We supply cutting-room equipment to knitwear factories. Their binding tape is still cut and wound in separate steps, so they want one automatic collarette cutter that turns tubular knit into finished rolls.

1. Thirty machines a year, at a works cost under 20,000 dollars each.
2. It takes knitted tubes 400 to 950 mm wide when flat. Many are ribbed and stretch well.
3. The folded tube arrives as a 50 kg pile, lifted on by hand. The loading surface must be no higher than 300 mm.
4. Cloth speed at the cut is at least 50 m/min.
5. The wide band is up to 100 mm on the narrowest tubes and 250 mm on the widest, and can be as little as 60 mm. It is then divided into up to six strips, from 20 mm wide, with one edge trimmed and the waste carried off.
6. Strips are wound to 250 mm diameter on our cardboard cores, bore 50 to 50.8 mm.
7. Tube size, band width and strip width are changed without tools, and so are full rolls.
8. It stands on a floor space of 2.2 x 2.6 m under beams at 2.3 m, and weighs no more than 300 kg empty.
9. Supply is 230 V single phase on a 16 A socket, drawing up to 1,900 W, and air at 6 bar.
10. An emergency stop is within the operator's reach. If the mains fails, everything heavy stands still within 3 s. Openings in guards follow ISO 13857.

The builder is a general machine works with sheet-metal, welding, machining, joinery and printing of plastics. Foundries, moulders, gear cutters, grinders, platers, heat treaters and the usual drive and control suppliers are within a day's drive.

## Design

**Who goes round whom**

A tube gives a continuous band if the cut runs round its edge while the tube advances. Either the cutter circles a still tube, or the tube turns past a still cutter. A circling cutter has to carry the slitting and winding with it, so I turn the tube. Its pile must then turn at the same rate, or the cloth twists.

The narrowest tube sets that rate. Round the rollers it measures 1,060 mm, so 50 m/min means 47 rpm. The pile, about 1.2 x 0.69 m, has 50 x (1.2² + 0.69²)/12 = 8 kg m² of inertia. With the table I estimate 23.

The table gets a 0.37 kW worm gear motor, 10:1, and a V-belt of 203/82 = 2.5:1, which gives 56 rpm and 48 N m. It reaches full speed in 23 x 5.8/48 = 2.8 s. A spring brake of 2.5 N m on the motor becomes 62 N m at the table and stops it in about 2.2 s without power.

A gear motor under the spindle would add its 72 mm of thickness and lift the deck past the loading limit. It stands beside the spindle instead, and the deck top is at 245 mm. Two 6210 bearings 60 mm apart carry the hub. A person leaning 500 N on the rim at 0.86 m puts 430/0.06 = 7.2 kN on each, against a static rating of about 23 kN.

A driven roller pair on two uprights lifts the cloth off the pile on to a shelf, so the feed never drags the pile. It turns with the table and is fed through a slip ring. At 110 rpm its 50.8 mm roller moves 17.6 m/min; the tube climbs at about 9 m/min at most. Two photo eyes under the shelf watch the slack and show a twist. Both rollers are 966 mm long, as the widest tube is 950 mm flat; at 846 mm they would be 104 mm short, and the tube would have to be gathered on them. They set the uprights 1,056 mm apart and the table at 1.72 m across.

**Opening the tube and lifting it**

Four upright rollers hold the tube open. They hang from above, because the cloth comes on over their lower ends. Each rides on a profile rail. Four Tr16 x 4 screws meet in one mitre gearbox with one stepper, and move the rollers from 80 to 300 mm out along their arms. The girth is then 1,060 to 2,170 mm, counted round the inner knife's guard. I allow 600 N of spreading force: 600 x 4/(2π x 0.3) = 1,270 N mm, against a 3 N m stepper. The screws lock themselves, so cloth tension cannot close the rollers.

The rollers must also lift. A 250 mm band from a 1,900 mm girth needs 0.13 of lift per unit of travel. Tilting whole rollers by about 8° would swing the foot of a 400 mm roller 56 mm aside and spoil the girth. Instead, each roller has four rubber-covered segments that slide on a slotted cylinder. A ring inside, tilted up to 16°, raises each segment while it touches the cloth. Pins run in the race at about 33 mm radius, so a quarter turn lifts 2 x 33 x tan 16° x 0.71 = 13 mm over 94 mm of surface, or 0.14. A small linear actuator sets the tilt, and its lead leaves through the hollow shaft.

Four geared motors with four inverters would drive the rollers, but the cost aim argues for one 0.75 kW motor and one round belt. A belt round the rollers alone would need 1,187 mm more length from closed to open. Three idlers that travel with the rollers, and two fixed ones, give that length back, so the path stays between 3,290 and 3,325 mm. An elastic belt welded 10 % short takes up the rest. I allow 150 N of pull at the cloth: 150 x 0.060 = 9.0 N m. The belt carries 190 x 0.052 = 9.9 N m. Surface speed is 65 m/min.

**From band to rolls**

A single razor disc would need sharpening and something to cut against. I use two 70 mm hardened discs on axes 66 mm apart, which overlap by 4 mm like scissors. A gear pair turns them against each other, and a spring presses the lower one on the upper. Their rims run at 64 m/min. The head that carries them follows the front roller, so they keep their place in the cloth. An optical sensor on the top edge is moved up and down for the band width. Its coiled cord works between 143 and 467 mm, inside its 128 to 510.

The band runs over a turning bar to the slitter. Shear slitting needs a lower knife matched to every upper one. Crush discs on a plain hardened anvil need none, so a strip is reset by sliding one holder and tightening its thumb screw. Six sprung discs at an estimated 115 N, on a 37 mm lever, ask 26 N m of the knife bar. A 40 mm air cylinder gives 630 x 0.115 = 72 N m.

The anvil's 0.25 kW motor gives 5.4 N m at 373 rpm, which is 58.6 m/min. The winder takes 2.1 N m of that through a slip clutch, and runs at least 6 % ahead on a bare core. The winder shaft is 47.6 mm, with a rubber cord that grips the cores, and lifts out of an open hook to change rolls.

**A frame that leaves the front free**

One column at the left would leave most access. But about 90 kg hangs some 1 m from it and the slitter's 38 kg half as far, together 1,100 N m. A 50.8 x 76.2 x 3.2 tube would turn by 1.1e6 x 1,700/(205,000 x 321,000) = 0.028 rad, and the head would sink 29 mm. So a second, kinked column stands behind. What sag remains is met by welding both columns with 0.35° of camber. Tube keeps the frame light, and bolted splices in the base divide it into sections that can be welded and coated.

Plain feet would leave the machine loose on the floor, so each of the five has a lug for an M8 screw, clear of the tube above it. A thin nut drawn up under the tube keeps the foot from turning. A drill has no room under the table. The floor is therefore drilled by a template and given threaded anchors before the machine is set down; template, anchors and screws come with it.

**Thirty a year**

No part earns a mould or a pattern. Frame tubes are sawn, drilled and welded; plates are laser-cut, with bearing seats bored afterwards; shafts, pulleys and hubs are turned. The main belt's eight guards have flared slots that follow the strands, so they are sintered in nylon. Knives, discs and anvil are hardened and ground. Motors, rails, lead screws, bearings, valves and nearly all controls are bought.

The head is also the control cabinet. Motor cables leave it in loops that let it travel, and three of the rollers' leads are spirals; the front roller travels with the head. The operator's panel, with the emergency stop, hangs on a swivelling arm.

Assembly runs upward: base, spindle and table, then columns and cross, rollers, belt, head, panel and slitter. The main belt is threaded through its guards and welded in place, so replacing it needs a welding tool. One screw frees a crush disc while its holder stays on the bar.

**Against the brief**

The model below is still without the fence, the panel's place on it and the inverters' power limit; all three must be in it before release.

- Cost: not costed. One belt drive, laser-cut plate and printed guards serve it. Bought parts and works hours must be added up before release.
- Tubes: met at 950 mm. The four rollers open far enough, and the rollers that lift the cloth off the pile leave 8 mm at either end. What turns with their uprights passes the waste bag by about 75 mm. Below 530 mm flat a tube goes on only stretched, by a third at 400 mm. To be tested on each knit; slimmer rollers would leave less room for the lifting gear. Does the buyer have narrow tubes that stretch less?
- Pile and height: met, 50 kg at 245 mm, where 300 is allowed.
- Speed: by calculation the anvil is slowest, at 58.6 m/min against the 50 asked. The main belt has only a tenth to spare on a guessed pull, so its slip is to be tested under load.
- Band: the lift allows 150 mm on the narrowest tube and about 270 on the widest; slip is to be tested. The winder shaft is 288 mm long, and the sensor goes down to a 13 mm band. The way into the slitter must be tested too. A turning bar that sloped straight from its block would meet the band's lower edge about 87 mm left of the slitter's inner wall, and the band would have to climb it, which can't be counted on. So the bar first drops 97 mm and then slopes, and meets that edge 13 mm right of the wall. Its foot stays about 19 mm behind the slitter's left wall at the widest spread.
- Strips: met at the slitter. Holders close up to 16 mm, enough for strips of 20, and six cuts leave six strips and one trim, drawn into a bag.
- Rolls: met for size; at 250 mm there is 39 mm to the nearest rod. Cores of 50 to 50.8 mm bore squeeze the shaft's cord by 2.1 to 1.3 mm. At full speed and full torque a 250 mm roll makes the clutch turn 67 W into heat against its rated 70, so its temperature is to be tested.
- Changes without tools: met for tube size, strips and rolls, and for band width. There a motor sets the sensor, a clamping lever holds the turning bar and a knurled knob the clamp on the band's guide rod; socket screws would need a key. The knob is no taller than its clamp, so it keeps off the band's edge.
- Space: met without the fence, about 2.0 x 2.25 m and 2.0 m high with the cable loops, under beams at 2.3 m.
- Mass: estimated at 264 kg without the fence, to be weighed. Missed with it: 9.6 m of steel mesh 2 m high, at an estimated 4 kg per m², adds 77 kg. Does the buyer count a fence that stands by itself? If so, the machine must lose 41 kg.
- Supply: motors and 24 V supply add up to 1,850 W at full rating before losses. Losses take that past 1,900 W: at an estimated 90 % the 24 V supply alone can draw 480/0.9 = 533 W. So the controller must hold the three inverters to 1,350 W of input between them, 1,883 W in all, at the price of slower starts; this limit isn't in the model yet. The real draw is to be tested, and the limit lowered if it passes 1,900 W. The cylinder's 630 N holds at 6 bar; how much air the trim suction uses is to be tested.
- Stopping: emergency stop met once the panel is on the fence. About 2.2 s after a mains failure, of the 3 s allowed, to be tested loaded.
- Guard openings: missed at the main belt. Its 10 mm slots let a fingertip in, and lie nearer the nips than ISO 13857 allows; the rollers leave no room for more. A fence must enclose the machine on its 2.2 x 2.6 m, with gates locked until all is still and the operator's panel moved on to its outside, as the swivelling arm ends above the table. Its openings and distances must be worked out to ISO 13857; across the 2.2 m the machine leaves 0.24 m for them.

The straight belt strands, the slitter's discs and the prefeed rollers run open, and the turning table has no fence. The fence must shut off all that moves; the maker's risk assessment must settle what remains before release. Roller centring, estimated within 2.8 mm, must be measured on the first frame. The upper prefeed roller's arms have only 0.6 mm of end play, so some will need fitting by hand.

design.py (build123d, millimetres) builds the pieces and their assembly, and ends with product, the parts list, where each made piece names the folder of its shop programs. Its other words: bodies: what moves as one, the first standing still; joins: how the copies of a body hold; joints: a tree, each at 0 in the pose drawn; stops: copies that meet at the end of a range; loops: pins that close a linkage; couples: gears, screws, belts and cables; followers: pushed along until they touch; springs: their two ends; cables: drawn only; order: each copy with the way it comes from, and how far; show: about six seconds of the product at work; carries: the load of its use; yearly: how many are made in a year; spec: the ratings, loads, sizes and flows of such a product; drives: what moves each axis; tools: tool points with their payload. Part 1 of 7:

FILE: design.py
"""Automatic collarette cutter: turntable and prefeed, four spreading feed rollers, scissor knives, crush slitter and winder."""
import math
from contextlib import contextmanager
from functools import cache

from build123d import *


# ---- stock
T1, T2, T3, T5, T6, T8, T10, T13, T16, T19, T25 = 1.52, 2.28, 3.04, 4.76, 6.35, 7.94, 9.53, 12.7, 15.88, 19.05, 25.4  # sheet and plate
TUBE, WALL, LIGHT_WALL = 50.8, 3.175, 2.4
EDGE = 0.5  # lead-in on turned corners
PRESS, CAP_PRESS, RING_PRESS = 0.07, 0.08, 0.02  # interference of tubes, of the rollers' ends, of turning outer rings
PITCH = {3: 0.5, 4: 0.7, 5: 0.8, 6: 1, 8: 1.25, 10: 1.5, 12: 1.75}
CLEAR = {3: 3.4, 4: 4.5, 5: 5.5, 6: 6.6, 8: 9, 10: 11, 12: 13.5}
SLEEVE = {5: 8, 6: 10, 8: 12, 10: 16}  # sleeves keep through bolts from crushing a tube
RIVETS = {5: (7, 9.8, 11.5, 6), 8: (11, 14, 16, 9)}  # countersunk rivet nuts, as set: hole, head, length, thread
PIN_SEAT = {4: 3.98, 6: 5.98, 8: 7.98, 12: 11.98}  # reamed for pressed dowels
WEDGE_ANGLE, WEDGE_FLOOR = 40, 1.5  # the groove that grips a round belt, and its floor under the belt
GLUE_PLAY, SENSOR_PITCH = 0.25, 1  # for a plug in a raw tube; M8 x 1
BEARING_GRAMS = {"608": 12, "698": 7, "6002": 30, "3002": 50, "6005": 80, "6210": 460}
BEARINGS = {"608": (8, 22, 7), "698": (8, 19, 6), "6002": (15, 32, 9), "3002": (15, 32, 13), "6005": (25, 47, 12), "6210": (50, 90, 20)}
JOURNAL_608 = 8.008  # k5
SEAT_6002, JOURNAL_6002 = (BEARINGS["6002"][1] - RING_PRESS / 2, BEARINGS["6002"][2]), BEARINGS["6002"][0] + RING_PRESS / 2

# ---- frame
BASE_Z, BASE_W = 50, 76.2
BASE_TOP = BASE_Z + TUBE / 2
COLUMN_X, COLUMN_TOP, BASE_INLET_X = -1020, 1785, -950
SPLICE_X, SPLICE_Y = -470, 900  # bolted joints of the base
SPLICE_BOLTS = [(u, v) for u in (-50, 50) for v in (-14, 14)]
OUTRIGGERS_X, FOOT_Y, FOOT_LUG = (-377, 200), 220, 55  # each foot is screwed to the floor so far from its stud, clear of the tube above
CASTOR_H, CASTOR_Y, CASTOR_BAR_H, CASTOR_BAR_L = 72, 120, 88.9, 290
CASTOR_BOLTS = [(y, z) for y in (-20, 20) for z in (-12, 25)]
TOP_ARM_H = 88.9
PLUG_WELDS = (1718, 1762)  # the top arm is welded round its lap on the column, and through two capped holes
REAR_Y, REAR_D, KINK_Z, STRUT_ANGLE = 1190, 101.6, 1270, 45
CAMBER = 0.35  # the jig holds both columns leaning so many degrees to the left and to the back as they are welded on; the weight that they carry draws the rollers over the table's axis, as drawn
LEAN = math.tan(math.radians(CAMBER))
LINK_START, REAR_START = COLUMN_X + (1 + LEAN) * TUBE / 2, BASE_TOP + LEAN * (TUBE + REAR_D) / 2  # the middles of the two cuts that take this lean
REAR_SCREWS, REAR_SCREW_Z, STRUT_SCREW_Z = (-26, 26), 1202, 362  # fixing points on the rear column and along its strut, each with its screw
BAG_X, BAG_Z = -810, 1215
SUCTION_X, SUCTION_SCREWS = -880, [(-14, 10), (14, -10)]
SERVICE_Z, SERVICE_SCREWS, ISOLATOR_Z, ISOLATOR_SCREWS = 1330, (-17, 17), 960, (-53, 53)  # on the column's back, clear of the table

# ---- cross and spread
CROSS_TOP, ARM_FACE, ARM_END, REAR_ARM_END = 1745, 38.1, 405, 780
CROSS_Z, ARM_Y = CROSS_TOP - TUBE / 2, ARM_FACE + TUBE / 2
REAR_X = TUBE / 2 - ARM_FACE
KNEE_Z = CROSS_TOP - REAR_D / 2
KNEE_Y, KNEE_END, KNEE_BOLTS = REAR_Y - (KNEE_Z - KINK_Z), 575, (600, 727)
SPREAD, SPREAD_MIN, SPREAD_MAX, LEAD = 245, 80, 300, 4  # rollers from the table's axis: 1060 to 2170 round them and the inner knife's guard, which stretches tubes of 350 to 1080 flat
ARMS = ("right", "rear", "left", "front")
ROLLER_OFFSET = 50  # each roller hangs beside its screw
RAIL_H, RAIL_PITCH, BLOCK_THREAD, BLOCK_HOLES = 16, 40, 4, [(u, v) for u in (-12.5, 12.5) for v in (-12.5, 12.5)]  # miniature profile rail 15, long blocks
ARM_RAIL_H, ARM_PITCH, ARM_BLOCK_HOLES = 24, 60, [(u, v) for u in (-13, 13) for v in (-13, 13)]  # profile rail 15, ISO 12090: each block takes 160 N m
ARM_RAIL, ARM_RAIL_X = 294, 237
HEAD_RAIL, HEAD_RAIL_Y, HEAD_BLOCKS = 510, 315, (150, 370)
CARRIAGE_NOSE = ARM_FACE + TUBE - SPREAD_MIN  # right in, each carriage lands on the side of the next arm
CARRIAGE_X, CARRIAGE_Y, CARRIAGE_Z, BLOCK_X = (CARRIAGE_NOSE, 75), (ARM_FACE - ARM_RAIL_H - 34.925, ARM_FACE - ARM_RAIL_H), (-27.6, 23.2), 43
CARRIAGE_HOLES = [(x, y) for x in (40, 67) for y in (-13, 8)]
NUT_HOLES, NUT_BODY, CARRIAGE_SINK = 17.5, (22, 15), 8.6
BEARER_X, BEARER_HOLES, HOME_Y = 385, (-15, 15), -17
STEPPER_X, STEPPER_HOLES = 434, (-12, 12)
NEMA17, NEMA17_THREAD = [(u, v) for u in (-15.5, 15.5) for v in (-15.5, 15.5)], 4.5
NEMA23 = [(u, v) for u in (-23.57, 23.57) for v in (-23.57, 23.57)]
MITRE_SCREW = 50
FOOT_Z, FOOT_R = CROSS_Z + CARRIAGE_Z[0] - T13, 26

# ---- feed roller
SHAFT_D, SHAFT_BORE, SHAFT_Z = 28.575, 15.875, (1302, 1688)
UPPER_BEARING_Z, LOWER_BEARING_Z = FOOT_Z - 14, 1314
CYLINDER_D, CYLINDER_BORE, CYLINDER_Z, CAP_D, CAP_IN = 101.6, 92.075, (1320, 1660), 94, 12
RING_Z, RING_D, RING_H, RACE_D, RACE_W, RING_LEVER = 1598, 72, 16, 54, 8.6, 9  # the pins lie on the race's lower flank by the weight of segment and cloth; the upper one only keeps them in
TILT, TILT_MAX = 13.5, 16  # tilted as drawn, the rings lift the tube by 0.12 of its girth a turn: one band's width
SEGMENT_R, SEGMENT_ARC, SEGMENT_Z, PIN_SPACING = 51.1, 80, (-350, 49), 240  # a segment slides on the hard-anodised cylinder
GUIDE_D, GUIDE_R, NOSE_D, NOSE_R, SLOT_TRAVEL = 14, (44.9, 50.75), 4.8, 30, 21
GUIDE_FLATS, SLOT_L, GREASE_ANGLE = 12, 26.7, 45  # the guide pins slide on their flats; the race is greased through a port between two segments
ACTUATOR_Z, FLANGE_T, ROD_Z, ROD_SLOT = 1288, 12, 1304, (-0.5, 0.1, 4.1)
ROLLER_THREAD, CABLE_SLOT, COVER_T, SLOT_W = (24, 1.5), (46, 6.4, 4), 6, GUIDE_FLATS + 0.1
TOP_THREAD, SHAFT_FLAT, NUT_SEAT, ROLLER_NUT, NUT_SLOT = (25, 1.5), 11.3, (36, 9), (35, 5), (4, 1.5)  # the flat turns the ring's rising side toward the cloth
RING_EYE, RING_PIN_BORE, NOSE_END, DRIVER_SLOT = (4, SHAFT_D + 0.2), 4.03, 38.5, (1.6, 1.6)
LEAD_D, LEAD_Z, CLIP_RISE, CLIP_EYE = 3.2, 4.2, 9, 2.6  # the four-core lead of the actuators and the edge sensor
CONTROL_RISE = RING_LEVER * math.sin(math.radians(TILT))
ROD_EYE = RING_Z + CONTROL_RISE - ROD_Z

# ---- main belt and its store: over the whole spread the belt's way is 3290 to 3325 long
BELT_D, BELT_Z, ROLLER_PITCH, WHEEL_PITCH, IDLER_W = 8, 1668.5, 104, 64, 14
MAIN_KEYWAY = (8, 15.8)
SNUB = (25, -95)  # on the left foot plate
STORE_MOVING, STEADY, STEADY_Z = [(55, 76), (330, 206)], (290, 150), CROSS_Z - 24  # on the rear foot plate; the steady runs on the rear arm
STORE_Y, STORE_DRIVE_X, STORE_FIXED_X, STORE_BOLTS = 700, -290, -92, (680, 750)
CORNER, BRACKET_Z = (-440, 209), COLUMN_TOP - TOP_ARM_H - T13  # the idler on the top arm's bracket
STORE_Z = CROSS_TOP - TUBE - T13
SHROUD_Z, SHROUD_GAP, SHROUD_SLOT, SHROUD_FLARE = 1660.5, 1.5, 10, 4  # a guard rings each pulley, so far from the belt's back; the strands leave by slots too low for a finger
ROLLER_SHROUD, IDLER_SHROUD, SNUB_SHROUD, SNUB_NOSE, SHROUD_WAIST = 121, 92, 78, 20, 60  # a roller shares its guard with the idler beside it
SHROUD_PAD, SHROUD_SCREW, SHROUD_WALL, SHROUD_LUG, SHROUD_LUG_Z = ((40, 50), 22), (51, 47.5), 3, (5, 16, 12), 7.5  # screwed under its foot plate and to that plate's round end
SHROUD_EAR, SHROUD_EAR_R, SHROUD_EARS = 14, 48, {"rear": (10,), "moving": (205, 235), "store": (30, 150), "corner": (257, 283)}
SHROUD_WINDOW = 26
DRIVE_SHROUD_Z = 1642  # its floor shuts in the drive pulley's key and set screw
WORM_BOX = {30: 58, 40: 72, 50: 86}  # worm reducers by centre distance: their thickness
IEC = {63: (90, 122, 175, 96, 76), 71: (105, 138, 213, 112, 94), 80: (120, 156, 237, 124, 98)}  # B14 flange, over the fins, length, height and width of the terminal box

# ---- turntable
TABLE_ANGLE, TABLE_D, DECK_W, DECK_T, DECK_Z = 29, 1720, 1000, 12, 245
BEARER_W, BEARERS_L, BEARERS_Y, SIDE_RAIL_X, SIDE_RAIL_L = 38.1, (1520, 1130), (78, 612), 528, 1262  # the open leaves lie on the long pair
TABLE_Z = DECK_Z - DECK_T - T25
RAIL_TOP = DECK_Z - DECK_T + T25
DECK_SCREWS_X, HUB_BOLTS_X = (-380, 380), (-25, 25)
HANDLE_Y, HANDLE_L = -735, 112
LEAF_X, LEAF_FOLD, BUFFER_X, BUFFER_H, CATCH_T = 545, 85.2, 829, 22, 6
HINGE_X, HINGE_Z, HINGE_L, HINGE_Y, HINGE_SCREW_X = SIDE_RAIL_X + T25 / 2 + 2.5, DECK_Z + 2.5, 460, 325, 566
HINGE_SCREWS, RAIL_SCREWS = (-180, -60, 60, 180), (-545, -425, 215, 335)
SPINDLE_Z, HUB_Z, HUB_D, HUB_BOLT_R, SPINDLE_BOLT_R, SLIP_BOLT_R = BASE_TOP + T10, 103, 114.3, 51, 42, 18.5
UPPER_SEAT_Z, TABLE_PULLEY_D, PINION_PULLEY_D, V_BELT_Z, PULLEY_SKIRT = 163, 203, 82, 186, 12
TABLE_DRIVE, TABLE_KEYWAY, ROTOR_SEAT = (-190, 170, 56), (6, 11.8), 8.2
BELT_TAKE_UP, LUG_X, LUG_SCREW_Z = 10, 90, 30  # the table's gear motor slides in slots, pushed by a screw
HOOD_Z, HOOD_MOUTH, HOOD_SIDE, HOOD_TAPER, HOOD_GAP, HOOD_SLOT = 174.5, (25, 107), 290, 13, 3, 44  # the V-belt's guard reaches to the table pulley's rim
HOOD_POSTS, HOOD_ANGLE = [(130, 35), (150, -15), (178, 25)], math.degrees(math.atan2(TABLE_DRIVE[1], TABLE_DRIVE[0]))
GUARD_SPACER = T25 - LIGHT_WALL  # the uprights' sleeves also space this hood and the prefeed's cover

# ---- prefeed
UPRIGHT_Y, UPRIGHT_TOP, UPRIGHT_BOLTS = -30, 905, (-40, 40)
CHEEK_X = SIDE_RAIL_X - T25 / 2 - T19
PREFEED_Z, PREFEED_D, NIP_D, ROLLER_L, NIP_ANGLE = 927, 50.8, 38.1, 966, 50
NIP_Y = UPRIGHT_Y + (PREFEED_D + NIP_D) / 2 * math.cos(math.radians(NIP_ANGLE))
NIP_Z = PREFEED_Z + (PREFEED_D + NIP_D) / 2 * math.sin(math.radians(NIP_ANGLE))
NIP_PIVOT, NIP_LIFT, NIP_BORE = (45, 985), 30, 12.8
CHEEK_BOLTS = (850, 890)
SHELF_Y, SHELF_Z, SHELF_D, SHELF_SLOPE, SHELF_SCREWS = -58, 915, 195, 8, (-14, -140)
STAY_FOOT, CATCH_Z, TENSION_Z = (UPRIGHT_Y, 665), 532, 812
SHELF_DROP, SLACK_EYES = 18, [(-140, -120), (140, -120)]  # they look up through the shelf; a twist in the tube uncovers one of them first
EYE_SIZE, EYE_LENS, EYE_SCREW, EYE_WINDOW = (32, 20, 16), 7, -8, 10
NIP_REST = math.degrees(math.atan2(NIP_Z - NIP_PIVOT[1], NIP_Y - NIP_PIVOT[0]))
PREFEED_BELT, PREFEED_PITCH, PREFEED_BELT_X, PREFEED_MOTOR_X, PREFEED_MOTOR_Z = 5, 47, -549.2, -532.5, 200
CLEAR_COVER_T, CLEAR_COVER_HALF, CLEAR_COVER_DEPTH, CLEAR_COVER_Z, CLEAR_COVER_SCREWS = 2, 29.5, 44, 580, (610, 870)  # over both upper pulleys; it ends above the folded leaf
CUP_HALF, CUP_BORE, CUP_TOP, CUP_SLOT, CUP_SCREWS = 31, 56, 28.5, 7, [(-23.5, -23.5), (23.5, -23.5)]  # the guard of the pulley under the leaf
CUP_NOTCH, CUP_RELIEF = (26.5, 6), 5  # room for the bearer, which shuts that side, and for the motor plate's weld
FABRIC_W, FABRIC_FOLD, FABRIC_BACK, FABRIC_RISE = 610, 15, 550, -150  # the pile lies across the table's axis, under the prefeed
FABRIC_FOLDS = [(690, -640), (670, -622), (680, -630), (650, -595), (630, -560)]  # width and front edge of each, from the deck up
GEAR_MOTOR_HOLES = [(0, 16), (0, -16), (16, 0), (-16, 0)]  # 42 mm planetary gear motor

# ---- head
HEAD_X, HEAD_Y, HEAD_Z = (-265, 160), (-385, 425), (1750, 1945)
PLATE_Z = CROSS_TOP + RAIL_H
PLATE_TOP = PLATE_Z + T10
PLATE_X, PLATE_Y = (HEAD_X[0] + T1, HEAD_X[1] - T1), (HEAD_Y[0] + T10, HEAD_Y[1] - T10)
RISER_W, RISER_PAD, RISER_SINK, RISER_PLAY = 44.45, 2.5, 7, 2  # the head runs on its own rail; it rests on the front carriage, whose pin draws it along in a cross slot
WALL_SCREWS_X, LID_SCREWS_X, SIDE_SCREWS_Z, SIDE_SCREWS_Y = (-230, -120, 20), (-220, 90), (1790, 1890), (-140, 180)
KNIFE_X, KNIFE_Y, KNIFE_Z, KNIFE_D, KNIFE_T = -183, -305, 1385, 70, 2
MODULE, KNIFE_TEETH, PINION_TEETH, GEAR_W = 2, 33, 23, 12
KNIFE_GAP, BACKLASH, GEAR_BORE, PINION_BORE, KNIFE_SHAFT_D = MODULE * KNIFE_TEETH, 0.15, 15.03, 8.02, 17.462
KNIFE_EDGE, GUARD_FLAT = [(KNIFE_D, 0), (KNIFE_D, 0.2), (KNIFE_D - 8, KNIFE_T)], KNIFE_GAP / 2 - 2
KNIFE_BLOCK_BOLTS, QUILL_D, QUILL_Z, KNIFE_BEARING_Z = [(-14, -7), (14, -7)], 25, (1404, 1786), 1394
GEAR_Z = PLATE_TOP + T25
PINION_Y = KNIFE_Y + KNIFE_GAP / 2 + MODULE * (KNIFE_TEETH + PINION_TEETH) / 2
KNIFE_MOTOR_Z, KNIFE_MOTOR_POSTS = PLATE_TOP + 50, [(-38, 12), (38, 12), (0, 38)]
GUARD_D, GUARD_Z, GUARD_SCREW_Z, COVER_SCREW_R, NUT_SCREW_Z = 88, (1380, 1417), 1410.5, 41, -6.5
KNIFE_BORE, HUB_FLANGE, HUB_L, KNIFE_SCREWS_R, KNIFE_NUT_L, COVER_BORE = 20, (34, 4), 22, 14, 13, 38  # each knife is screwed to a hub that slides on a key
KNIFE_KEY, KNIFE_KEY_Z, HUB_KEYWAY, KNIFE_END = (4, 2.5), (-14, -6), 7.8, -36  # key 4 x 4 x 12, DIN 6885
SIDE_SPRING, SIDE_SPRING_FREE, SIDE_SPRING_L = (24.5, 1.8), 28, 17  # 33 N between the edges
SKIRT = [(74, -T3), (74, -30), (46, -60)]  # round the inner knife's spring; it leads the fabric up to the knives
BAND = 215
WIDTH_SCREW, WIDTH_GUIDE, SLIDER_Z, SLIDER_H, SENSOR_Y = (-125, -275), (-153, -275), 1619, 16, -314
SLIDER_NUT, SLIDER_BORE, GUIDE_SOCKET = 8, 9.6, 6
CORD_AT, CORD_COIL, CORD_TURNS, CORD_TOP, CORD_HEADING = (-100, -311), 20, 40, 1905, 45  # the edge sensor's coiled cord hangs behind the outer shield, and closes up into a tube in the head
CORD_TUBE, CORD_BORE, CORD_TUBE_SCREW = 31, 27, (0, -25)
SLIDER_CLIP, TUBE_CLIP = (7, CORD_AT[1] + CLIP_RISE - WIDTH_SCREW[1], 6), (24, CLIP_RISE - CORD_COIL / 2)  # a clip grips each end of the coil
INNER_SHIELD, OUTER_SHIELD = (-240, -140, -298, 1425), (-142, -26, -327, 1606)  # left, right, face, lower edge
SHIELD_LEG, SHIELD_SCREW, SHIELD_SCREWS_X = 19, 14, (-125, -45)
FEELER_Z, FEELER_D, FEELER_SCREWS, SCREEN_SCREWS = 1668, 6.35, (-56, -36), (5, 45)
FEELERS = {"long": [(-12, 1677), (-12, 1650), (-85, 1254), (-135, 1222)], "short": [(62, 1677), (62, 1650), (25, 1308), (66, 1270)]}
FEELER_SEAT, FEELER_BEND, HAIRPIN_BEND, GUIDE_ROD_BEND = 6.4, 16, 10, 20  # the rods are bonded with retaining compound
TURNING_D, TURNING_SEAT, TURNING_BEND = 9.525, 9.6, 25
HAIRPIN_X, HAIRPIN_Y, ROD_BLOCK_BOLTS = (-305, -273), -320, (-334, -349)
EDGE_Z = PLATE_Z + T10 / 2
TURNING_BAR = [(-290, -364, EDGE_Z), (-345, -364, EDGE_Z), (-345, -364, 1669), (-665, -405, 1373), (-700, -410, 1393)]  # it drops, then spans the whole band, and ends in a tip that keeps the lower edge on
HAIRPIN_CLAMP_Z, BAR_SCREW_X = 1728, -302
HAIRPIN_CLEAR = 7.5  # the clamp is located and screwed on one leg; the other passes freely, however wide the hairpin is bent
SIDE_KNOB_Y, DUCT_Z, DUCT_SCREWS, WIDTH_HOME = -222, 1883, (-87, 2, 91), (-125, -310)
STRAP_Y, STRAP_H, STRAP_SCREWS = (100, 410), 40, (SIDE_SCREWS_Y[1], 270, 360)
GUIDE_RAIL_X, GUIDE_RAIL_Y, ROD_CLAMPS_Y = 67, (-125, 450), (52, 330)
GUIDE_ROD = [(0, 0, 0), (0, 0, -425), (-70, 0, -480)]
PENDANT_PIVOT, PENDANT_SHELF_Z, PENDANT_BOLTS = (112, -415), 1786, [(95, z) for z in (1830, 1855, 1880)]
ARM_MITRE, HOOP_BEND = 22.5, 14
ARM_TUBE, ARM_HEADING, ARM_KNEE_Z, ARM_RUN, ARM_LOW_Z, ARM_LINK_Z = 31.75, 29, 1710, 140, 1535, 1446
PENDANT_SWING, STOP_R, SWIVEL_D, SWIVEL_T = 40, 20, 56, 6
PENDANT, PENDANT_TURN, PENDANT_SIZE = (364, -690, 1361), -12, (220, 280, 88)
PENDANT_SCREWS = [(u, v) for u in (-102, 102) for v in (-127, 0, 127)]
PENDANT_MOUNT = [(u, v) for u in (-35, 35) for v in (-28, 28)]
STOP_BUTTON, RESET_BUTTON, RUN_BUTTON, JOG_BUTTON, SCREEN = (0, 93), (76, 93), (0, -107), (76, -107), (0, -7)
SIDE_BOX, SIDE_BOX_AT, SIDE_KNOBS = (72, 138, 60), (-146, -69, -8), (31, -31)
CONDUIT_D, CONDUIT_HOLE, CONDUITS, CONDUIT_INLETS = 27, 25.5, [(130, 1917), (85, 1917)], [(76, 108), (76, 62)]
CONDUIT_LIES, CONDUIT_TIES = (-57, -29.6), (80, 152)  # tied on the sloping tube: from its axis, and along it
SHELF_HOLES, KNUCKLES, BOX_LID_SCREWS = (-62, -35), (-95, 95), [(u, v) for u in (-29, 29) for v in (-62, 62)]
SCREEN_FIX, HOOP_X, HANDLE_W, BOX_SCREWS = [(u, v) for u in (-81.5, 81.5) for v in (-40, 40)], 76, -50, (0, 58)
BOARD_AT, BOARD_SIZE, BOARD_HOLES = (65, -225), (170, 70), [(u, v) for u in (-80, 80) for v in (-30, 30)]
BOARD_T, BOARD_PLUGS = 1.6, {"supply": (-68, -25), "controller": (-22, -25), "valve supply": (4, -25), "dump": (20, -25), "lift": (38, -25), "lower": (54, -25), "suction": (70, -25), "valve control": (54, 25),
                             "edge sensor": (-62, 25), "spread home": (-46, 25), "roll eye": (-30, 25), "width home": (-14, 25), "left slack": (2, 25), "right slack": (18, 25)}
# what the head holds: middle on the plate, then width, depth and height
CONTROLS = {"Inverter": ([(-205, 330), (-205, 170), (-205, 10)], (72, 128, 125)), "Power supply": ([(115, 285)], (41, 230, 127)), "Controller": ([(100, 65)], (90, 150, 75)),
            "Safety relay": ([(108, -105)], (45, 100, 114)), "Mains filter": ([(-125, 330)], (50, 100, 42)), "Circuit breaker": ([(35, 335)], (36, 85, 70)),
            "Stepper driver": ([(15, 180), (15, 10)], (42, 130, 78)), "Motor driver": ([(-115, 10)], (42, 110, 70)), "Fuse block": ([(-125, 170)], (62, 60, 50)),
            "Contactor": ([(-20, -122), (35, -122)], (45, 58, 58)), "Braking resistor": ([(-100, -125)], (30, 80, 24))}
GLANDS = [(y, z) for z in (1890, 1850) for y in (-80, -115, -150, -185)] + [(-115, 1812)]
CABLE_HOLE, EARTH_STUDS, FRAME_EARTH, EARTH_WASHER = (-70, -280), [(-20, y) for y in (320, 295, 270)], (CORNER[0], 60), 0.6
FAN_AT, FAN_HOLES, FILTER_T = (-70, 1870), [(u, v) for u in (-35.75, 35.75) for v in (-35.75, 35.75)], 6

# ---- slitter and winder: places are (y, z)
POST_X, POST_Y, POST_Z = -405, -ARM_FACE - 1.5 * TUBE, 1125
POST_RAIL, POST_RAIL_Z, POST_BLOCKS = 220, 1240, (1190, 1280)
POST_RAIL_W, POST_RAIL_H, POST_RAIL_ROWS, POST_RAIL_SINK = 42, 9.5, (-11.5, 11.5), 4.5  # wide miniature profile rail 15
POST_BLOCK_W, POST_BLOCK_HOLES, SLIDE_SINK = 60, [(u, v) for u in (-17.5, 17.5) for v in (-22.5, 22.5)], 3.2  # its long blocks
SLIDE_X = POST_X - TUBE / 2 - RAIL_H - T10
BLOCK_DOWELS = [(POST_Y + way * (POST_BLOCK_W / 2 + 3), z) for way, z in zip((-1, 1), POST_BLOCKS)]  # the slitter's weight presses them on the blocks' flanks
POST_BLOCK_SCREWS = [(POST_Y + v, z + u) for z in POST_BLOCKS for u, v in POST_BLOCK_HOLES]
SLIDE_Y, SLIDE_Z, JACK_L = (-245, -72), (1148, 1305), 60
LIFT = (POST_Z - SLIDE_Z[0], round(POST_Z - T13 - SLIDE_Z[0] + JACK_L, 1))  # from the slide on the post's foot to the knob under it
SLIDE_SCREWS = [(y, z) for y in (-225, -160) for z in (1168, 1226, 1285)]
JACK = (SLIDE_X - T16 / 2, -150)
TIE_Y, TIE_Z, TIE_BOLTS, TIE_END_BOLTS = -507, 1328, (-25, 0, 25), (-22, 22)
SIDE_LEFT, SIDE_RIGHT = -678, -335
INNER_X = (SIDE_LEFT + T13, SIDE_RIGHT)
BAR, ANVIL, WINDER, LATCH = (-672, 1492), (-606, 1388), (-850, 1252), (-764, 1236)
GUIDE_ROLLERS, TIE_ROD = [(-682, 1364), (-520, 1425)], (-698, 1329)
BAR_D, BAR_FLAT, BAR_X, GRIP_ANGLE, BAR_LIFT = 25.4, 9.5, (-756, -276), 63, 12
FLAT_ANGLE, BAR_JOURNAL = GRIP_ANGLE + 180, (-697, -664)  # a thumb screw draws its holder tight on the flat opposite; the bar stays round in its left bearing
BAR_FLANGE = [(-14, 28), (14, -28)]
ANVIL_D, DISC_D, DISC_ANGLE = 50, 76, 140
DISC = (ANVIL[0] + (ANVIL_D + DISC_D) / 2 * math.cos(math.radians(DISC_ANGLE)), ANVIL[1] + (ANVIL_D + DISC_D) / 2 * math.sin(math.radians(DISC_ANGLE)))
HOLDERS_X = (-596, -567, -539, -510, -482, -414)
DISC_EDGE = [(DISC_D - 14, -3), (DISC_D, -0.15), (DISC_D, 0.15), (DISC_D - 14, 3)]
DISC_SEAT = BEARINGS["698"][1] - RING_PRESS / 2
SPRING_D, SPRING_WIRE, SPRING_FREE = 12, 1.8, 42
GUIDE_ROLLER_D, KEYSEAT = 22.225, (5, 2.9)
SPRING_Y, BRIDGE_Z, SPRING_L, FORK_GAP = -42, (10, 22), 32, 8.1
OVERTRAVEL, BRIDGE_SLOT = 3, (4.4, 5.6)  # the bar turns 3.5 degrees past the discs' touch; the slot lets a disc ride 7 over a seam
STEM_Z, THUMB_GRIP = (BAR_D / 2, 36, 105), (80, 114)  # from the bar's axis: the thumb screw's tip, thread and top, and its grip
LEVER_X, LEVER_L, CLEVIS_PIN, CLEVIS_D = -748, 115, 84, 12  # the pin of an ISO 8140 clevis, from the face of the cylinder
CYLINDER_TOP, CYLINDER_HOLES, CYLINDER_SCREWS = 1432, [(u, v) for u in (-19, 19) for v in (-19, 19)], (-696, -660)  # ISO 15552, bore 40
LEVER_RISE = CYLINDER_TOP + CLEVIS_PIN - BAR[1]
LIFT_STROKE = (LEVER_RISE + LEVER_L * math.sin(math.radians(BAR_LIFT))) / math.cos(math.radians(BAR_LIFT)) - LEVER_RISE
WINDER_BELT_X, ANVIL_PITCH, CLUTCH_PITCH = -691, 74, 70  # the winder runs 6 % ahead on the bare core
LATCH_X, LATCH_BOSS, ROLLS_X, ROLL_COUNT = -362, 44, -625, 6
MANDREL_D, MANDREL_X, CORE_BORE, HOOK_ANGLE = 47.625, -651, 50, 115  # cardboard cores of 50 to 50.8; the band's pull presses the shaft against the hook's flank
MANDREL_L = LATCH_X - 1.2 - MANDREL_X
SPIGOT_D, SPIGOT_L, DRIVE_PIN_Z, DRIVE_SLOT = 16, 14, 6, (7.5, 9)  # the slot lets the shaft tip 14 degrees out of its hook, wherever the pin stops
GRIP_D, GRIP_Z, GRIP_SEAT, GRIP_PROUD, GRIP_RAMP = 8, (20, 278), 3.5, 4.5, 14  # a core squeezes the hollow cord by 1.3 to 2.1
BEARING_CAP, CAP_SCREW_R = 54, 21.5  # it holds the winder's bearing in its seat
MOTOR_ANGLE, MOTOR_NECK = 236, 58
BELT_ANGLE = math.degrees(math.atan2(ANVIL[1] - WINDER[1], ANVIL[0] - WINDER[0]))
GUARD_SCREWS, GUARD_DEPTH, GUARD_HALF, GUARD_ENDS = [(-140, 0), (-215, 0)], 37, 46, (48, -20)  # it ends so far past the two pulleys' axes, and shuts in both nips
NOZZLE_Y, NOZZLE_END, NOZZLE_SCREWS = -585, 1230, (1290, 1320)
CRANK, CRANK_PIN_R, VALVE_AT = (52, -18), 8.5, (-470, 1740)
ROLL_EYE_X, EYE_BRACKET_Z, EYE_BRACKET_SCREWS = -560, 1304, (-10, 10)  # the eye looks at the roll level with its axis, under the band
HOSE_TEE, TIES_Z, TIES_X = (-984, -28, 1460), (400, 780, 1140), (-560, -800)

UP, DOWN, LEFT, RIGHT, FRONT, BACK = (0, 0, 1), (0, 0, -1), (-1, 0, 0), (1, 0, 0), (0, -1, 0), (0, 1, 0)
LOW, HIGH = (Align.CENTER, Align.CENTER, Align.MIN), (Align.CENTER, Align.CENTER, Align.MAX)
ADD, CUT = Mode.ADD, Mode.SUBTRACT
ACROSS = {"X": Plane.YZ, "Y": Plane.ZX, "Z": Plane.XY}


# ================================================================ features
def polar(r, angle, centre=(0, 0)):
    return (centre[0] + r * math.cos(math.radians(angle)), centre[1] + r * math.sin(math.radians(angle)))


def ring_of(r, count, start=0):
    return [polar(r, start + 360 * k / count) for k in range(count)]


def less(p, q):
    return (p[0] - q[0], p[1] - q[1])


def moved(spots, by):
    return [(u + by[0], v + by[1]) for u, v in spots]


def level(spots, z):
    return [(u, v, z) for u, v in spots]


def facing(point, way):
    return Plane(point, z_dir=way).location


def side(x, at=(0, 0)):
    """The place of a piece that stands across x: its z points to the right, its x to the back."""
    return Plane((x, *at), x_dir=BACK, z_dir=RIGHT).location


def front(y, at=(0, 0)):
    """The place of a piece that stands across y: its z points to the front."""
    return Plane((at[0], y, at[1]), x_dir=RIGHT, z_dir=FRONT).location


def block(x, y, z, mode=ADD):
    with Locations((sum(x) / 2, sum(y) / 2, sum(z) / 2)):
        Box(abs(x[1] - x[0]), abs(y[1] - y[0]), abs(z[1] - z[0]), mode=mode)


def boss(way, spots, d, length):
    with Locations(*[facing(p, way) for p in spots]):
        Cylinder(d / 2, length, align=LOW)


def drill(way, spots, d, depth):
    """Holes into the face that looks along way."""
    with Locations(*[facing(p, way) for p in spots]):
        Cylinder(d / 2, depth, align=HIGH, mode=CUT)


def tap(way, spots, m, depth):
    """Blind threads, with the core hole two pitches deeper."""
    drill(way, spots, m, depth)
    drill(way, spots, round(m - PITCH[m], 1), depth + 2 * PITCH[m])


def sink(way, spots, m, depth):
    """Clearance holes with the countersink of ISO 10642."""
    drill(way, spots, CLEAR[m], depth)
    with Locations(*[facing(p, way) for p in spots]):
        Cone(0.2, 1.12 * m + 0.03, 1.12 * m - 0.17, align=HIGH, mode=CUT)


def sleeved(way, spots, m, width, wall=WALL):
    """Bolt holes across a tube: a sleeve passes the near wall and stands on the far one."""
    drill(way, spots, CLEAR[m], width)
    drill(way, spots, SLEEVE[m] + 0.5, width - wall - 1)


def rivet_holes(way, spots, wall=WALL, m=5):
    hole, head = RIVETS[m][:2]
    drill(way, spots, hole, wall)
    with Locations(*[facing(p, way) for p in spots]):
        Cone(hole / 2, head / 2, (head - hole) / 2, align=HIGH, mode=CUT)


def box_tube(axis, w, h, start, end, wall=WALL):
    with BuildSketch(ACROSS[axis].offset(start)) as section:
        RectangleRounded(w, h, 1.25 * wall)
        RectangleRounded(w - 2 * wall, h - 2 * wall, 0.25 * wall, mode=CUT)
    extrude(section.sketch, end - start)


def round_bar(axis, d, start, end, bore=0):
    with BuildSketch(ACROSS[axis].offset(start)) as section:
        Circle(d / 2)
        if bore:
            Circle(bore / 2, mode=CUT)
    extrude(section.sketch, end - start)


def mitre(z, angle, keep):
    """Cuts a tube along z through the height z; the cut rises by the angle toward +y."""
    split(bisect_by=Plane((0, 0, z), z_dir=(0, -math.sin(math.radians(angle)), math.cos(math.radians(angle)))), keep=keep)


def plate(corners, t, r=0, z=0, mode=ADD):
    with BuildSketch(Plane.XY.offset(z)) as outline:
        Polygon(*corners, align=None)
        if r:
            fillet(outline.vertices(), r)
    extrude(outline.sketch, t, dir=UP, mode=mode)


def rectangle(x, y):
    return [(x[0], y[0]), (x[1], y[0]), (x[1], y[1]), (x[0], y[1])]


def strand_normal(first, second):
    """The angle at which a string leaves the first circle for the second."""
    (p, a), (q, b) = first, second
    return math.degrees(math.atan2(q[1] - p[1], q[0] - p[0]) - math.acos((a - b) / math.dist(p, q)))


def wrap(wheels):
    """The edges of a string round circles (centre, radius), anticlockwise; a negative radius is passed on its other side."""
    runs = []
    for (p, a), (q, b) in zip(wheels, wheels[1:] + wheels[:1]):
        normal = strand_normal((p, a), (q, b))
        runs.append((polar(a, normal, p), polar(b, normal, q)))
    edges = []
    for (start, end), (following, _) in zip(runs, runs[1:] + runs[:1]):
        edges += [Edge.make_line(start, end), Edge.make_tangent_arc(end, Vector(end) - Vector(start), following)]
    return Wire(edges)


def lobed_plate(circles, t, z=0, mode=ADD):
    extrude(Pos(0, 0, z) * Face(wrap(circles)), t, dir=UP, mode=mode)


def through(spots, d, t):
    drill(UP, level(spots, t), d, t)


def keyed_hole(t):
    """Takes the knife bar with its flat; the play is on the round side."""
    with BuildSketch() as hole:
        Circle(BAR_D / 2 + 0.1)
        with Locations(Rot(0, 0, FLAT_ANGLE) * Pos(BAR_FLAT + 5.02, 0)):
            Rectangle(10, BAR_D, mode=CUT)
    extrude(hole.sketch, t, mode=CUT)


def keyseat(d, start, end, size=KEYSEAT):
    """On the +x side of a shaft along z; the size is width and depth."""
    with BuildSketch(Plane((d / 2, 0, 0), x_dir=UP, z_dir=RIGHT)) as seat:
        SlotCenterPoint(((start + end) / 2, 0), (end, 0), size[0])
    extrude(seat.sketch, -size[1], mode=CUT)


def slot(a, b, w, z, depth):
    with BuildSketch(Plane.XY.offset(z)) as shape:
        SlotCenterPoint(((a[0] + b[0]) / 2, (a[1] + b[1]) / 2), b, w)
    extrude(shape.sketch, -depth, mode=CUT)


def turn(profile, edge=EDGE):
    """Revolves (diameter, z) corners, given anticlockwise, about z; square outer corners get a lead-in."""
    corners, broken = [Vector(d / 2, z) for d, z in profile], []
    for before, corner, after in zip(corners[-1:] + corners, corners, corners[1:] + corners[:1]):
        into, out = corner - before, after - corner
        if edge and corner.X > 0 and into.normalized().cross(out.normalized()).Z > 0.99 and min(into.length, out.length) > 2.4 * edge:
            broken += [corner - into.normalized() * edge, corner + out.normalized() * edge]
        else:
            broken.append(corner)
    with BuildSketch(Plane.XZ) as section:
        Polygon(*[(p.X, p.Y) for p in broken], align=None)
    revolve(section.sketch, Axis.Z)


def steps(z, *lengths, bore=0):
    """The profile of a stepped shaft from z upward: (diameter, where it ends) for each step."""
    profile = [(bore, z)]
    for d, end in lengths:
        profile += [(d, z), (d, end)]
        z = end
    return profile + [(bore, z)]


def round_groove(pitch, d, z):
    with BuildSketch(Plane.XZ) as groove:
        with Locations((pitch / 2 + d, z)):
            SlotCenterToCenter(2 * d, d)
    revolve(groove.sketch, Axis.Z, mode=CUT)


def wedge_groove(pitch, d, z):
    """A round belt lies on both flanks, with its middle on the pitch circle."""
    slope, floor = math.radians(WEDGE_ANGLE / 2), -d / 2 - WEDGE_FLOOR
    with BuildSketch(Plane.XZ) as groove:
        Polygon(*[(pitch / 2 + out, z + way * (d / 2 / math.cos(slope) + out * math.tan(slope))) for out, way in ((floor, -1), (d, -1), (d, 1), (floor, 1))], align=None)
    revolve(groove.sketch, Axis.Z, mode=CUT)


def v_groove(d, z, mode=CUT, depth=11):
    """SPZ: 9.7 wide at the rim, flanks of 38 degrees."""
    foot = 4.85 - depth * math.tan(math.radians(19))
    with BuildSketch(Plane.XZ) as groove:
        Polygon((d / 2 - depth, z - foot), (d / 2, z - 4.85), (d / 2, z + 4.85), (d / 2 - depth, z + foot), align=None)
    revolve(groove.sketch, Axis.Z, mode=mode)


def bent_rod(corners, d, r):
    with BuildLine() as path:
        FilletPolyline(*corners, radius=r)
    with BuildSketch(Plane(corners[0], z_dir=Vector(corners[1]) - Vector(corners[0]))) as section:
        Circle(d / 2)
    sweep(section.sketch, path.line)


def flange(a, b, t, leg):
    """Folds a leg down from the edge a to b of a sheet that lies on z = 0, to the left of that edge. The inside radius is one thickness and a half."""
    along, r = Vector(b) - Vector(a), 1.5 * t
    with BuildSketch(Plane(Vector(a), x_dir=along.cross(Vector(UP)), z_dir=-along)) as section:
        with Locations((0, -r)):
            Circle(r + t)
            Circle(r, mode=CUT)
            Rectangle(r + t, r + t, align=Align.MIN, mode=Mode.INTERSECT)
        with Locations((r, -r)):
            Rectangle(t, leg, align=(Align.MIN, Align.MAX))
    extrude(section.sketch, along.length, dir=along.normalized())


def spur_teeth(teeth, z, width):
    pitch = MODULE * teeth / 2
    base, root, tip = pitch * math.cos(math.radians(20)), pitch - 1.25 * MODULE, pitch + MODULE
    involute = lambda r: math.tan(a := math.acos(min(base / r, 1))) - a
    half = lambda r: math.degrees(math.pi / teeth / 2 - BACKLASH / pitch / 2 + involute(pitch) - involute(r))
    radii = [root + (tip - root) * k / 5 for k in range(6)]
    with BuildSketch(Plane.XY.offset(z)) as wheel:
        with BuildLine():
            for at in (360 * k / teeth for k in range(teeth)):
                Spline(*[polar(r, at - half(r)) for r in radii])
                RadiusArc(polar(tip, at - half(tip)), polar(tip, at + half(tip)), -tip)
                Spline(*[polar(r, at + half(r)) for r in radii[::-1]])
                RadiusArc(polar(root, at + half(root)), polar(root, at + 360 / teeth - half(root)), -root)
        make_face()
    extrude(wheel.sketch, width, dir=UP)


def rail_holes(length, pitch=RAIL_PITCH):
    count = int((length - 12) // pitch) + 1
    return [pitch * (k - (count - 1) / 2) for k in range(count)]


def worm_holes(a):
    return [(u, v) for u in (-a, a) for v in (a, -1.55 * a)]


def turned_by(spots, angle, centre=(0, 0)):
    return [polar(math.hypot(u, v), angle + math.degrees(math.atan2(v, u)), centre) for u, v in spots]

# ================================================================ bought parts
@cache
def make_standard(name):
    """Screws, nuts, washers and dowels by their standard's name."""
    standard, size = name.split()
    d, length = (*map(float, size.lstrip("M").split("x")), 0)[:2]
    key = {3: 2.5, 4: 3, 5: 4, 6: 5, 8: 6, 10: 8}.get(d, 0)
    with BuildPart() as part:
        if standard == "ISO4762":
            turn(steps(-length, (d, 0), ({3: 5.5, 4: 7, 5: 8.5, 6: 10, 8: 13, 10: 16}[d], d)), 0.08 * d)
            top, deep = d, 0.55 * d
        elif standard == "ISO7380":
            head, top = {3: (5.7, 1.65), 4: (7.6, 2.2), 5: (9.5, 2.75), 6: (10.5, 3.3), 8: (14, 4.4)}[d]
            turn([(0, -length), (d, -length), (d, 0), (head, 0), (head, 0.15 * top), (0.8 * head, 0.6 * top), (0.45 * head, top), (0, top)], 0.08 * d)
            key, deep = 0.62 * d, 0.33 * d
        elif standard == "ISO10642":
            turn([(0, -length), (d, -length), (d, -0.62 * d), (2.24 * d, 0), (0, 0)], 0.08 * d)
            key, top, deep = 0.62 * d, 0, 0.42 * d
        elif standard == "ISO4026":
            turn(steps(-length, (d, 0)), 0.1 * d)
            key, top, deep = 0.5 * d, 0, 0.45 * d
        elif standard == "TAPPING":
            turn([(0, -length), (0.3 * d, -length), (d, 0.8 * d - length), (d, 0), (1.9 * d, 0), (1.9 * d, 0.4 * d), (1.3 * d, 0.7 * d), (0, 0.7 * d)], 0)
            key, top, deep = 0.6 * d, 0.7 * d, 0.4 * d
        elif standard == "ISO2338":
            turn(steps(0, (d, length)), 0.1 * d)
            key = 0
        elif standard in ("ISO7089", "NYLON"):
            inner, outer, t = {5: (5.3, 10, 1), 12: (13, 24, 2.5)}[d]
            round_bar("Z", outer, 0, t, inner)
            key = 0
        else:
            flats, high = {6: (10, 5.2), 8: (13, 6.8), 10: (16, 8.4), 12: (18, 14.4)}[d]
            high = d / 2 if standard == "ISO4035" else high
            with BuildSketch():
                RegularPolygon(flats / 2, 6, major_radius=False)
                Circle(d / 2, mode=CUT)
            extrude(amount=high)
            key = 0
        if key:
            with BuildSketch(Plane.XY.offset(top)):
                RegularPolygon(key / 2, 6, major_radius=False)
            extrude(amount=-deep, mode=CUT)
    return part.part


def make_bearing(size, outer):
    d, D, w = BEARINGS[size]
    land = 0.32 * (D - d)
    with BuildPart() as ring:
        if outer:
            turn([(D - land, 0), (D, 0), (D, w), (D - land, w), (D - land, w - 0.4), (d + land + 0.2, w - 0.4), (d + land + 0.2, 0.4), (D - land, 0.4)], 0.3)
        else:
            turn(steps(0, (d + land, w), bore=d), 0.3)
    return ring.part


def make_sleeve(bore, d, length):
    with BuildPart() as sleeve:
        round_bar("Z", d, 0, length, bore)
    return sleeve.part


def make_flanged_bush(bore, d, length):
    with BuildPart() as bush:
        turn(steps(-length, (d, 0), (d + 4, 1), bore=bore), 0)
    return bush.part


def make_rivet_nut(m):  # the collar that it folds behind the wall is left out
    hole, head, length, thread = RIVETS[m]
    with BuildPart() as nut:
        turn([(m, -length), (hole + 0.04, -length), (hole + 0.04, (hole + 0.04 - head) / 2), (head, 0), (m + 0.6, 0), (m + 0.6, thread - length), (m, thread - length)], 0)
    return nut.part


def make_knife_key():
    w = KNIFE_KEY[0]
    with BuildPart() as key:
        with BuildSketch(Plane((6 - KNIFE_KEY[1], 0, 0), x_dir=UP, z_dir=RIGHT)):
            SlotCenterPoint((sum(KNIFE_KEY_Z) / 2, 0), (KNIFE_KEY_Z[1], 0), w - 0.03)
        extrude(amount=w)
    return key.part


def make_cable_tie(circles):
    """Drawn tight round a tube's corners and the cables on it."""
    with BuildPart() as tie:
        lobed_plate([(at, r + 1.2) for at, r in circles], 4.8)
        extrude(Face(wrap(circles)), 4.8, dir=UP, mode=CUT)
    return tie.part


def make_hose_tee():
    with BuildPart() as tee:
        round_bar("Z", 14, -22, 22)
        round_bar("X", 14, 0, 22)
        drill(UP, [(0, 0, 22)], 8, 44)
        drill(RIGHT, [(22, 0, 0)], 8, 22)
    return tee.part


def make_cable_bush():
    with BuildPart() as bush:
        turn(steps(-6, (20.08, 0), (21.8, 1.5), bore=15))
    return bush.part


def make_hole_plug():
    with BuildPart() as plug:
        turn([(16, -5), (20.5, -5), (20.5, 0), (23, 0), (23, 0.6), (19, 1.6), (0, 1.6), (0, 0), (16, 0)], 0)
    return plug.part


def make_lead_grommet():
    with BuildPart() as grommet:
        turn(steps(-15, (4.9, 0), (7, 1.5), bore=LEAD_D + 0.1), 0)
    return grommet.part


def make_cable_clip():
    with BuildPart() as clip:
        block((-5, 5), (-5, CLIP_RISE), (0, 1))
        boss(RIGHT, [(-5, CLIP_RISE, CLIP_EYE)], LEAD_D + 2.2, 10)
        drill(RIGHT, [(5, CLIP_RISE, CLIP_EYE)], LEAD_D + 0.1, 10)
        block((-5, 5), (-5, 15), (-1, 0), CUT)
        through([(0, 0)], 5.3, 1)
    return clip.part


def make_tube_plug(w, h, wall=WALL):  # its ribs are drawn as one band, pressed flat by the tube
    rib = wall - PRESS / 2
    with BuildPart() as plug:
        plate(rectangle((-w / 2, w / 2), (-h / 2, h / 2)), 3, 1.25 * wall)
        plate(rectangle((rib - w / 2, w / 2 - rib), (rib - h / 2, h / 2 - rib)), 8, 2, z=-8)
        plate(rectangle((wall + 2 - w / 2, w / 2 - wall - 2), (wall + 2 - h / 2, h / 2 - wall - 2)), 8, z=-8, mode=CUT)
    return plug.part


def make_levelling_foot():
    with BuildPart() as foot:
        turn([(0, 0), (50, 0), (50, 7), (44, 11), (18, 14), (18, 19), (10, 19), (10, 88), (0, 88)])
        lobed_plate([((0, 0), 20), ((0, FOOT_LUG), 12)], 6)
        through([(0, FOOT_LUG)], CLEAR[8], 6)
    return foot.part


def make_castor():
    with BuildPart() as castor:
        boss(RIGHT, [(-24, -14, 25), (8, -14, 25)], 50, 16)
        boss(RIGHT, [(-26, -14, 25)], 14, 52)
        block((-6, 6), (-30, 14), (18, 60))
        turn(steps(56, (40, CASTOR_H - 6), (22, CASTOR_H), (10, CASTOR_H + 15)))
    return castor.part


def rail_section(length, play, mode=ADD, h=10, width=15):
    w, waist = width / 2 + play, width / 2 - 1.2 + play
    half = [(w, -play), (w, h - 5.5), (waist, h - 4.2), (waist, h - 3.2), (w, h - 2), (w, h + play)]
    with BuildSketch(Plane.YZ) as section:
        Polygon(*half, *[(-u, v) for u, v in half[::-1]], align=None)
    extrude(section.sketch, length / 2, both=True, mode=mode)


def make_rail(length):
    with BuildPart() as rail:
        rail_section(length, 0)
        drill(UP, [(x, 0, 10) for x in rail_holes(length)], 3.5, 10)
        drill(UP, [(x, 0, 10) for x in rail_holes(length)], 6, 4.5)
    return rail.part


def make_rail_block():
    with BuildPart() as runner:
        block((-21.5, 21.5), (-16, 16), (4, RAIL_H))
        block((-29.4, 29.4), (-15.5, 15.5), (4, RAIL_H - 0.6))
        rail_section(60, 0.1, CUT)
        tap(UP, level(BLOCK_HOLES, RAIL_H), 3, BLOCK_THREAD)
    return runner.part


POST_RAIL_SCREWS = [(u, v) for u in rail_holes(POST_RAIL) for v in POST_RAIL_ROWS]


def make_post_rail():
    with BuildPart() as rail:
        rail_section(POST_RAIL, 0, h=POST_RAIL_H, width=POST_RAIL_W)
        through(POST_RAIL_SCREWS, CLEAR[4], POST_RAIL_H)
        drill(UP, level(POST_RAIL_SCREWS, POST_RAIL_H), 8, POST_RAIL_SINK)
    return rail.part


def make_post_block():
    half = POST_BLOCK_W / 2
    with BuildPart() as runner:
        block((-28.5, 28.5), (-half, half), (3.4, RAIL_H))
        block((-36.9, 36.9), (0.5 - half, half - 0.5), (3.4, RAIL_H - 0.6))
        rail_section(75, 0.1, CUT, POST_RAIL_H, POST_RAIL_W)
        tap(UP, level(POST_BLOCK_HOLES, RAIL_H), 4, BLOCK_THREAD)
    return runner.part


def make_arm_rail():
    with BuildPart() as rail:
        rail_section(ARM_RAIL, 0, h=13)
        drill(UP, [(x, 0, 13) for x in rail_holes(ARM_RAIL, ARM_PITCH)], CLEAR[4], 13)
        drill(UP, [(x, 0, 13) for x in rail_holes(ARM_RAIL, ARM_PITCH)], 7.5, 5.3)
    return rail.part


def make_arm_block():
    with BuildPart() as runner:
        block((-24, 24), (-17, 17), (3, ARM_RAIL_H))
        block((-32.2, 32.2), (-16.5, 16.5), (3, ARM_RAIL_H - 0.6))
        rail_section(66, 0.1, CUT, 13)
        tap(UP, level(ARM_BLOCK_HOLES, ARM_RAIL_H), 4, BLOCK_THREAD)
    return runner.part


def make_worm_case(a, frame, neck=0):
    """The output axis is z, the mounting face z = 0; the motor lies along +x. A neck is its output flange."""
    t = WORM_BOX[a]
    with BuildPart() as case:
        plate(rectangle((-1.25 * a, 1.25 * a), (-1.8 * a, 1.25 * a)), t, 0.25 * a, z=neck)
        for z in (0.25, 0.4, 0.55, 0.7):
            block((-1.3 * a, 0.7 * a), (1.12 * a, 1.3 * a), (neck + z * t, neck + (z + 0.06) * t), CUT)  # cooling ribs
        boss(UP, [(0, 0, neck + t)], 1.5 * a, 3)
        boss(RIGHT, [(1.25 * a, -a, neck + t / 2)], 0.8 * t, 0.55 * a - 8)
        boss(RIGHT, [(1.8 * a - 8, -a, neck + t / 2)], IEC[frame][0], 8)
        if neck:
            plate(rectangle((-1.25 * a, 1.25 * a), (-1.8 * a, 1.25 * a)), 8, 0.25 * a)
            boss(UP, [(0, 0, 8)], 1.6 * a, neck - 8)
        drill(UP, level(worm_holes(a), neck + t), CLEAR[8 if a > 40 else 6], neck + t)
        drill(UP, [(0, 0, neck + t + 3)], 0.8 * a + 0.2, neck + t + 3)
    return case.part


def make_iec_motor(frame, brake=0):
    """The flange's face is z = 0, the motor runs up along z, its terminal box faces +y. A brake lengthens the fan cowl."""
    flange_d, d, length, high, wide = IEC[frame]
    cowl, length = length - 0.42 * d, length + brake
    with BuildPart() as motor:
        turn([(0, 0), (flange_d, 0), (flange_d, 16), (0.92 * d, 22), (0.92 * d, 34), (0.86 * d, 34), (0.86 * d, cowl), (d, cowl), (d, length - 14), (d - 22, length), (0, length)], 0)
        with BuildSketch(Plane.XY.offset(34)):
            with PolarLocations(0.45 * d, 24, 7.5):
                Rectangle(0.09 * d, 3)
        extrude(amount=cowl - 36)
        block((-wide / 2, wide / 2), (0.35 * d, high - 8), (30, 30 + wide))
        block((-wide / 2 - 2, wide / 2 + 2), (high - 8, high), (28, 32 + wide))
        with BuildSketch(Plane.XY.offset(length)):
            for k in (0.34, 0.25, 0.16):
                Circle(d * (k + 0.028))
                Circle(d * (k - 0.028), mode=CUT)
            with PolarLocations(0, 3):
                Rectangle(d, 4, mode=CUT)
        extrude(amount=-4, mode=CUT)  # air grille
    return motor.part


def make_worm_shaft(a, d, start, end):
    """The reducer's output shaft with its key, which stands out from start to end."""
    t, (w, proud) = WORM_BOX[a], (8, 3) if d > 22 else (6, 2.5)  # keys 8 x 7 and 6 x 6, DIN 6885
    with BuildPart() as shaft:
        round_bar("Z", 0.8 * a, 0, t + 3)
        round_bar("Z", d, min(start, 0), max(end, t))
        block((0, d / 2 + proud), (-w / 2, w / 2), (start, end))
    return shaft.part


def make_hollow_output():
    with BuildPart() as hub:
        round_bar("Z", 24, MOTOR_NECK, MOTOR_NECK + WORM_BOX[30] + 3, 14)
        block((4.2, 8), (-2.5, 2.5), (MOTOR_NECK + 14, MOTOR_NECK + 39))  # key 5 x 5
    return hub.part


def make_gear_motor(length):
    with BuildPart() as motor:
        turn(steps(-length, (38, 4 - length), (41.6, 67 - length), (42, 0), (25, 2.5)))
        drill(UP, level(GEAR_MOTOR_HOLES, 0), 4, 8)
        drill(UP, [(0, 0, 2.5)], 8.1, 20)
        block((-10, 10), (-4, 4), (-3 - length, -length))  # terminals
    return motor.part


def make_motor_shaft(d, inside, out):
    with BuildPart() as shaft:
        turn(steps(-inside, (d, out)))
        block((d / 2 - 1, d), (-d, d), (out - 16, out), CUT)
    return shaft.part


def make_stepper(size, length, bore):
    """NEMA 17 or 23: the flange's face is z = 0, the body lies below it."""
    half, pilot, holes = (21, 22, NEMA17) if size == 17 else (28.2, 38.1, NEMA23)
    with BuildPart() as motor:
        plate(rectangle((-half, half), (-half, half)), length, 4, z=-length)
        boss(UP, [(0, 0, 0)], pilot, 1.6)
        if size == 17:
            tap(UP, level(holes, 0), 3, NEMA17_THREAD)
        else:
            drill(UP, level(holes, 0), 5, length)
            drill(UP, level(holes, -5), 12, length)
        drill(UP, [(0, 0, 1.6)], bore + 0.1, length - 4)
    return motor.part


def make_plunger():
    """Drawn right in, it lands in the motor: that is its zero, with the ring level."""
    with BuildPart() as plunger:
        turn(steps(-26.25, (6, ROD_Z - ACTUATOR_Z), (4, ROD_Z - ACTUATOR_Z + 8)), 0.3)
    return plunger.part


def make_mitre_case():
    with BuildPart() as case:
        block((-36, 36), (-36, 36), (-23, TUBE / 2))
        block((-27, 27), (-27, 27), (-20, 20), CUT)
        plate(rectangle((-57, 57), (-57, 57)), 3, 6, z=TUBE / 2)
        drill(UP, level(ring_of(MITRE_SCREW, 4), TUBE / 2 + 3), CLEAR[5], 3)
        drill(RIGHT, [(36, 0, 0)], 20.1, 72)
        drill(BACK, [(0, 36, 0)], 20.1, 72)
    return case.part


def make_mitre_gear():
    with BuildPart() as gear:
        turn([(0, 12), (23.4, 12), (37.4, 19), (32, 22), (32, 26.9), (20, 26.9), (20, 37), (12, 37), (12, 20), (0, 20)], 0)
        block((5, 7), (-4, 4), (20, 36))  # the flat of its bore
    return gear.part


def make_lead_screw():
    with BuildPart() as screw:
        turn(steps(21, (12, 37), (16, BEARER_X - 1), (10, 417)), 0.3)
        block((5, 7), (-6, 6), (21, 36.5), CUT)
    return screw.part


def make_lead_nut():
    with BuildPart() as nut:
        round_bar("Z", NUT_BODY[0], -NUT_BODY[1], 0)
        lobed_plate([((0, -NUT_HOLES), 4.5), ((0, 0), 12), ((0, NUT_HOLES), 4.5), ((0, 0), 12)], 4)
        drill(UP, [(0, 0, 4)], 16.1, 22)
        drill(UP, [(0, v, 4) for v in (-NUT_HOLES, NUT_HOLES)], CLEAR[4], 4)
    return nut.part


def make_coupling():
    with BuildPart() as coupling:
        turn([(10, 0), (25, 0), (25, 30), (8, 30), (8, 17), (10, 17)])
    return coupling.part


def make_width_screw():
    with BuildPart() as screw:
        turn(steps(-25, (8, PLATE_TOP - GUARD_Z[1] - 1)), 0.4)
    return screw.part


def make_width_nut():
    with BuildPart() as nut:
        turn(steps(-10, (10.2, 0), (22, 3.5), bore=8.1), 0)
        drill(UP, [(0, v, 3.5) for v in (-SLIDER_NUT, SLIDER_NUT)], CLEAR[3], 3.5)
    return nut.part


def make_round_belt(wheels, d):
    with BuildPart() as belt:
        path = wrap(wheels)
        with BuildSketch(Plane(path @ 0, z_dir=path % 0)):
            Circle(d / 2)
        sweep(path=path)
    return belt.part


def make_table_belt():
    foot, wheels = 4.85 - 8 * math.tan(math.radians(19)), [((0, 0), TABLE_PULLEY_D / 2), (TABLE_DRIVE[:2], PINION_PULLEY_D / 2)]
    with BuildPart() as belt:
        path = wrap(wheels)
        with BuildSketch(Plane(path @ 0, x_dir=(path % 0).cross(Vector(UP)), z_dir=path % 0)):
            Polygon((-8, -foot), (0, -4.85), (0, 4.85), (-8, foot), align=None)
        sweep(path=path)
    return belt.part


def make_slip_ring():
    with BuildPart() as stator:
        turn([(5, -26), (22, -26), (22, 0), (45, 0), (45, 2.4), (8.1, 2.4), (8.1, -20), (5, -20)], 0)
        drill(UP, level(ring_of(SLIP_BOLT_R, 3), 2.4), CLEAR[4], 2.4)
    return stator.part


def make_hinge(moving):
    """The pin is z. The fixed leaf hangs down the rail's side, the moving one lies on the board."""
    with BuildPart() as leaf:
        if moving:
            block((2.7, HINGE_SCREW_X - HINGE_X + 7), (-2.5, -1.3), (-HINGE_L / 2, HINGE_L / 2))
        else:
            block((-2.5, -1.3), (-14, -2.7), (-HINGE_L / 2, HINGE_L / 2))
        for k in range(moving, 9, 2):
            ends = (HINGE_L * (k / 9 - 0.5) + 0.15, HINGE_L * ((k + 1) / 9 - 0.5) - 0.15)
            round_bar("Z", 4.9 if moving else 5, *ends)
            block(*(((0, 3), (-2.5, -1.3)) if moving else ((-2.5, -1.3), (-3, 0))), ends)
        if moving:
            drill(UP, [(0, 0, HINGE_L / 2)], 2.6, HINGE_L)
            drill(BACK, [(HINGE_SCREW_X - HINGE_X, -1.3, z) for z in HINGE_SCREWS], 3.9, 1.2)
        else:
            round_bar("Z", 2.5, -HINGE_L / 2, HINGE_L / 2)
    return leaf.part
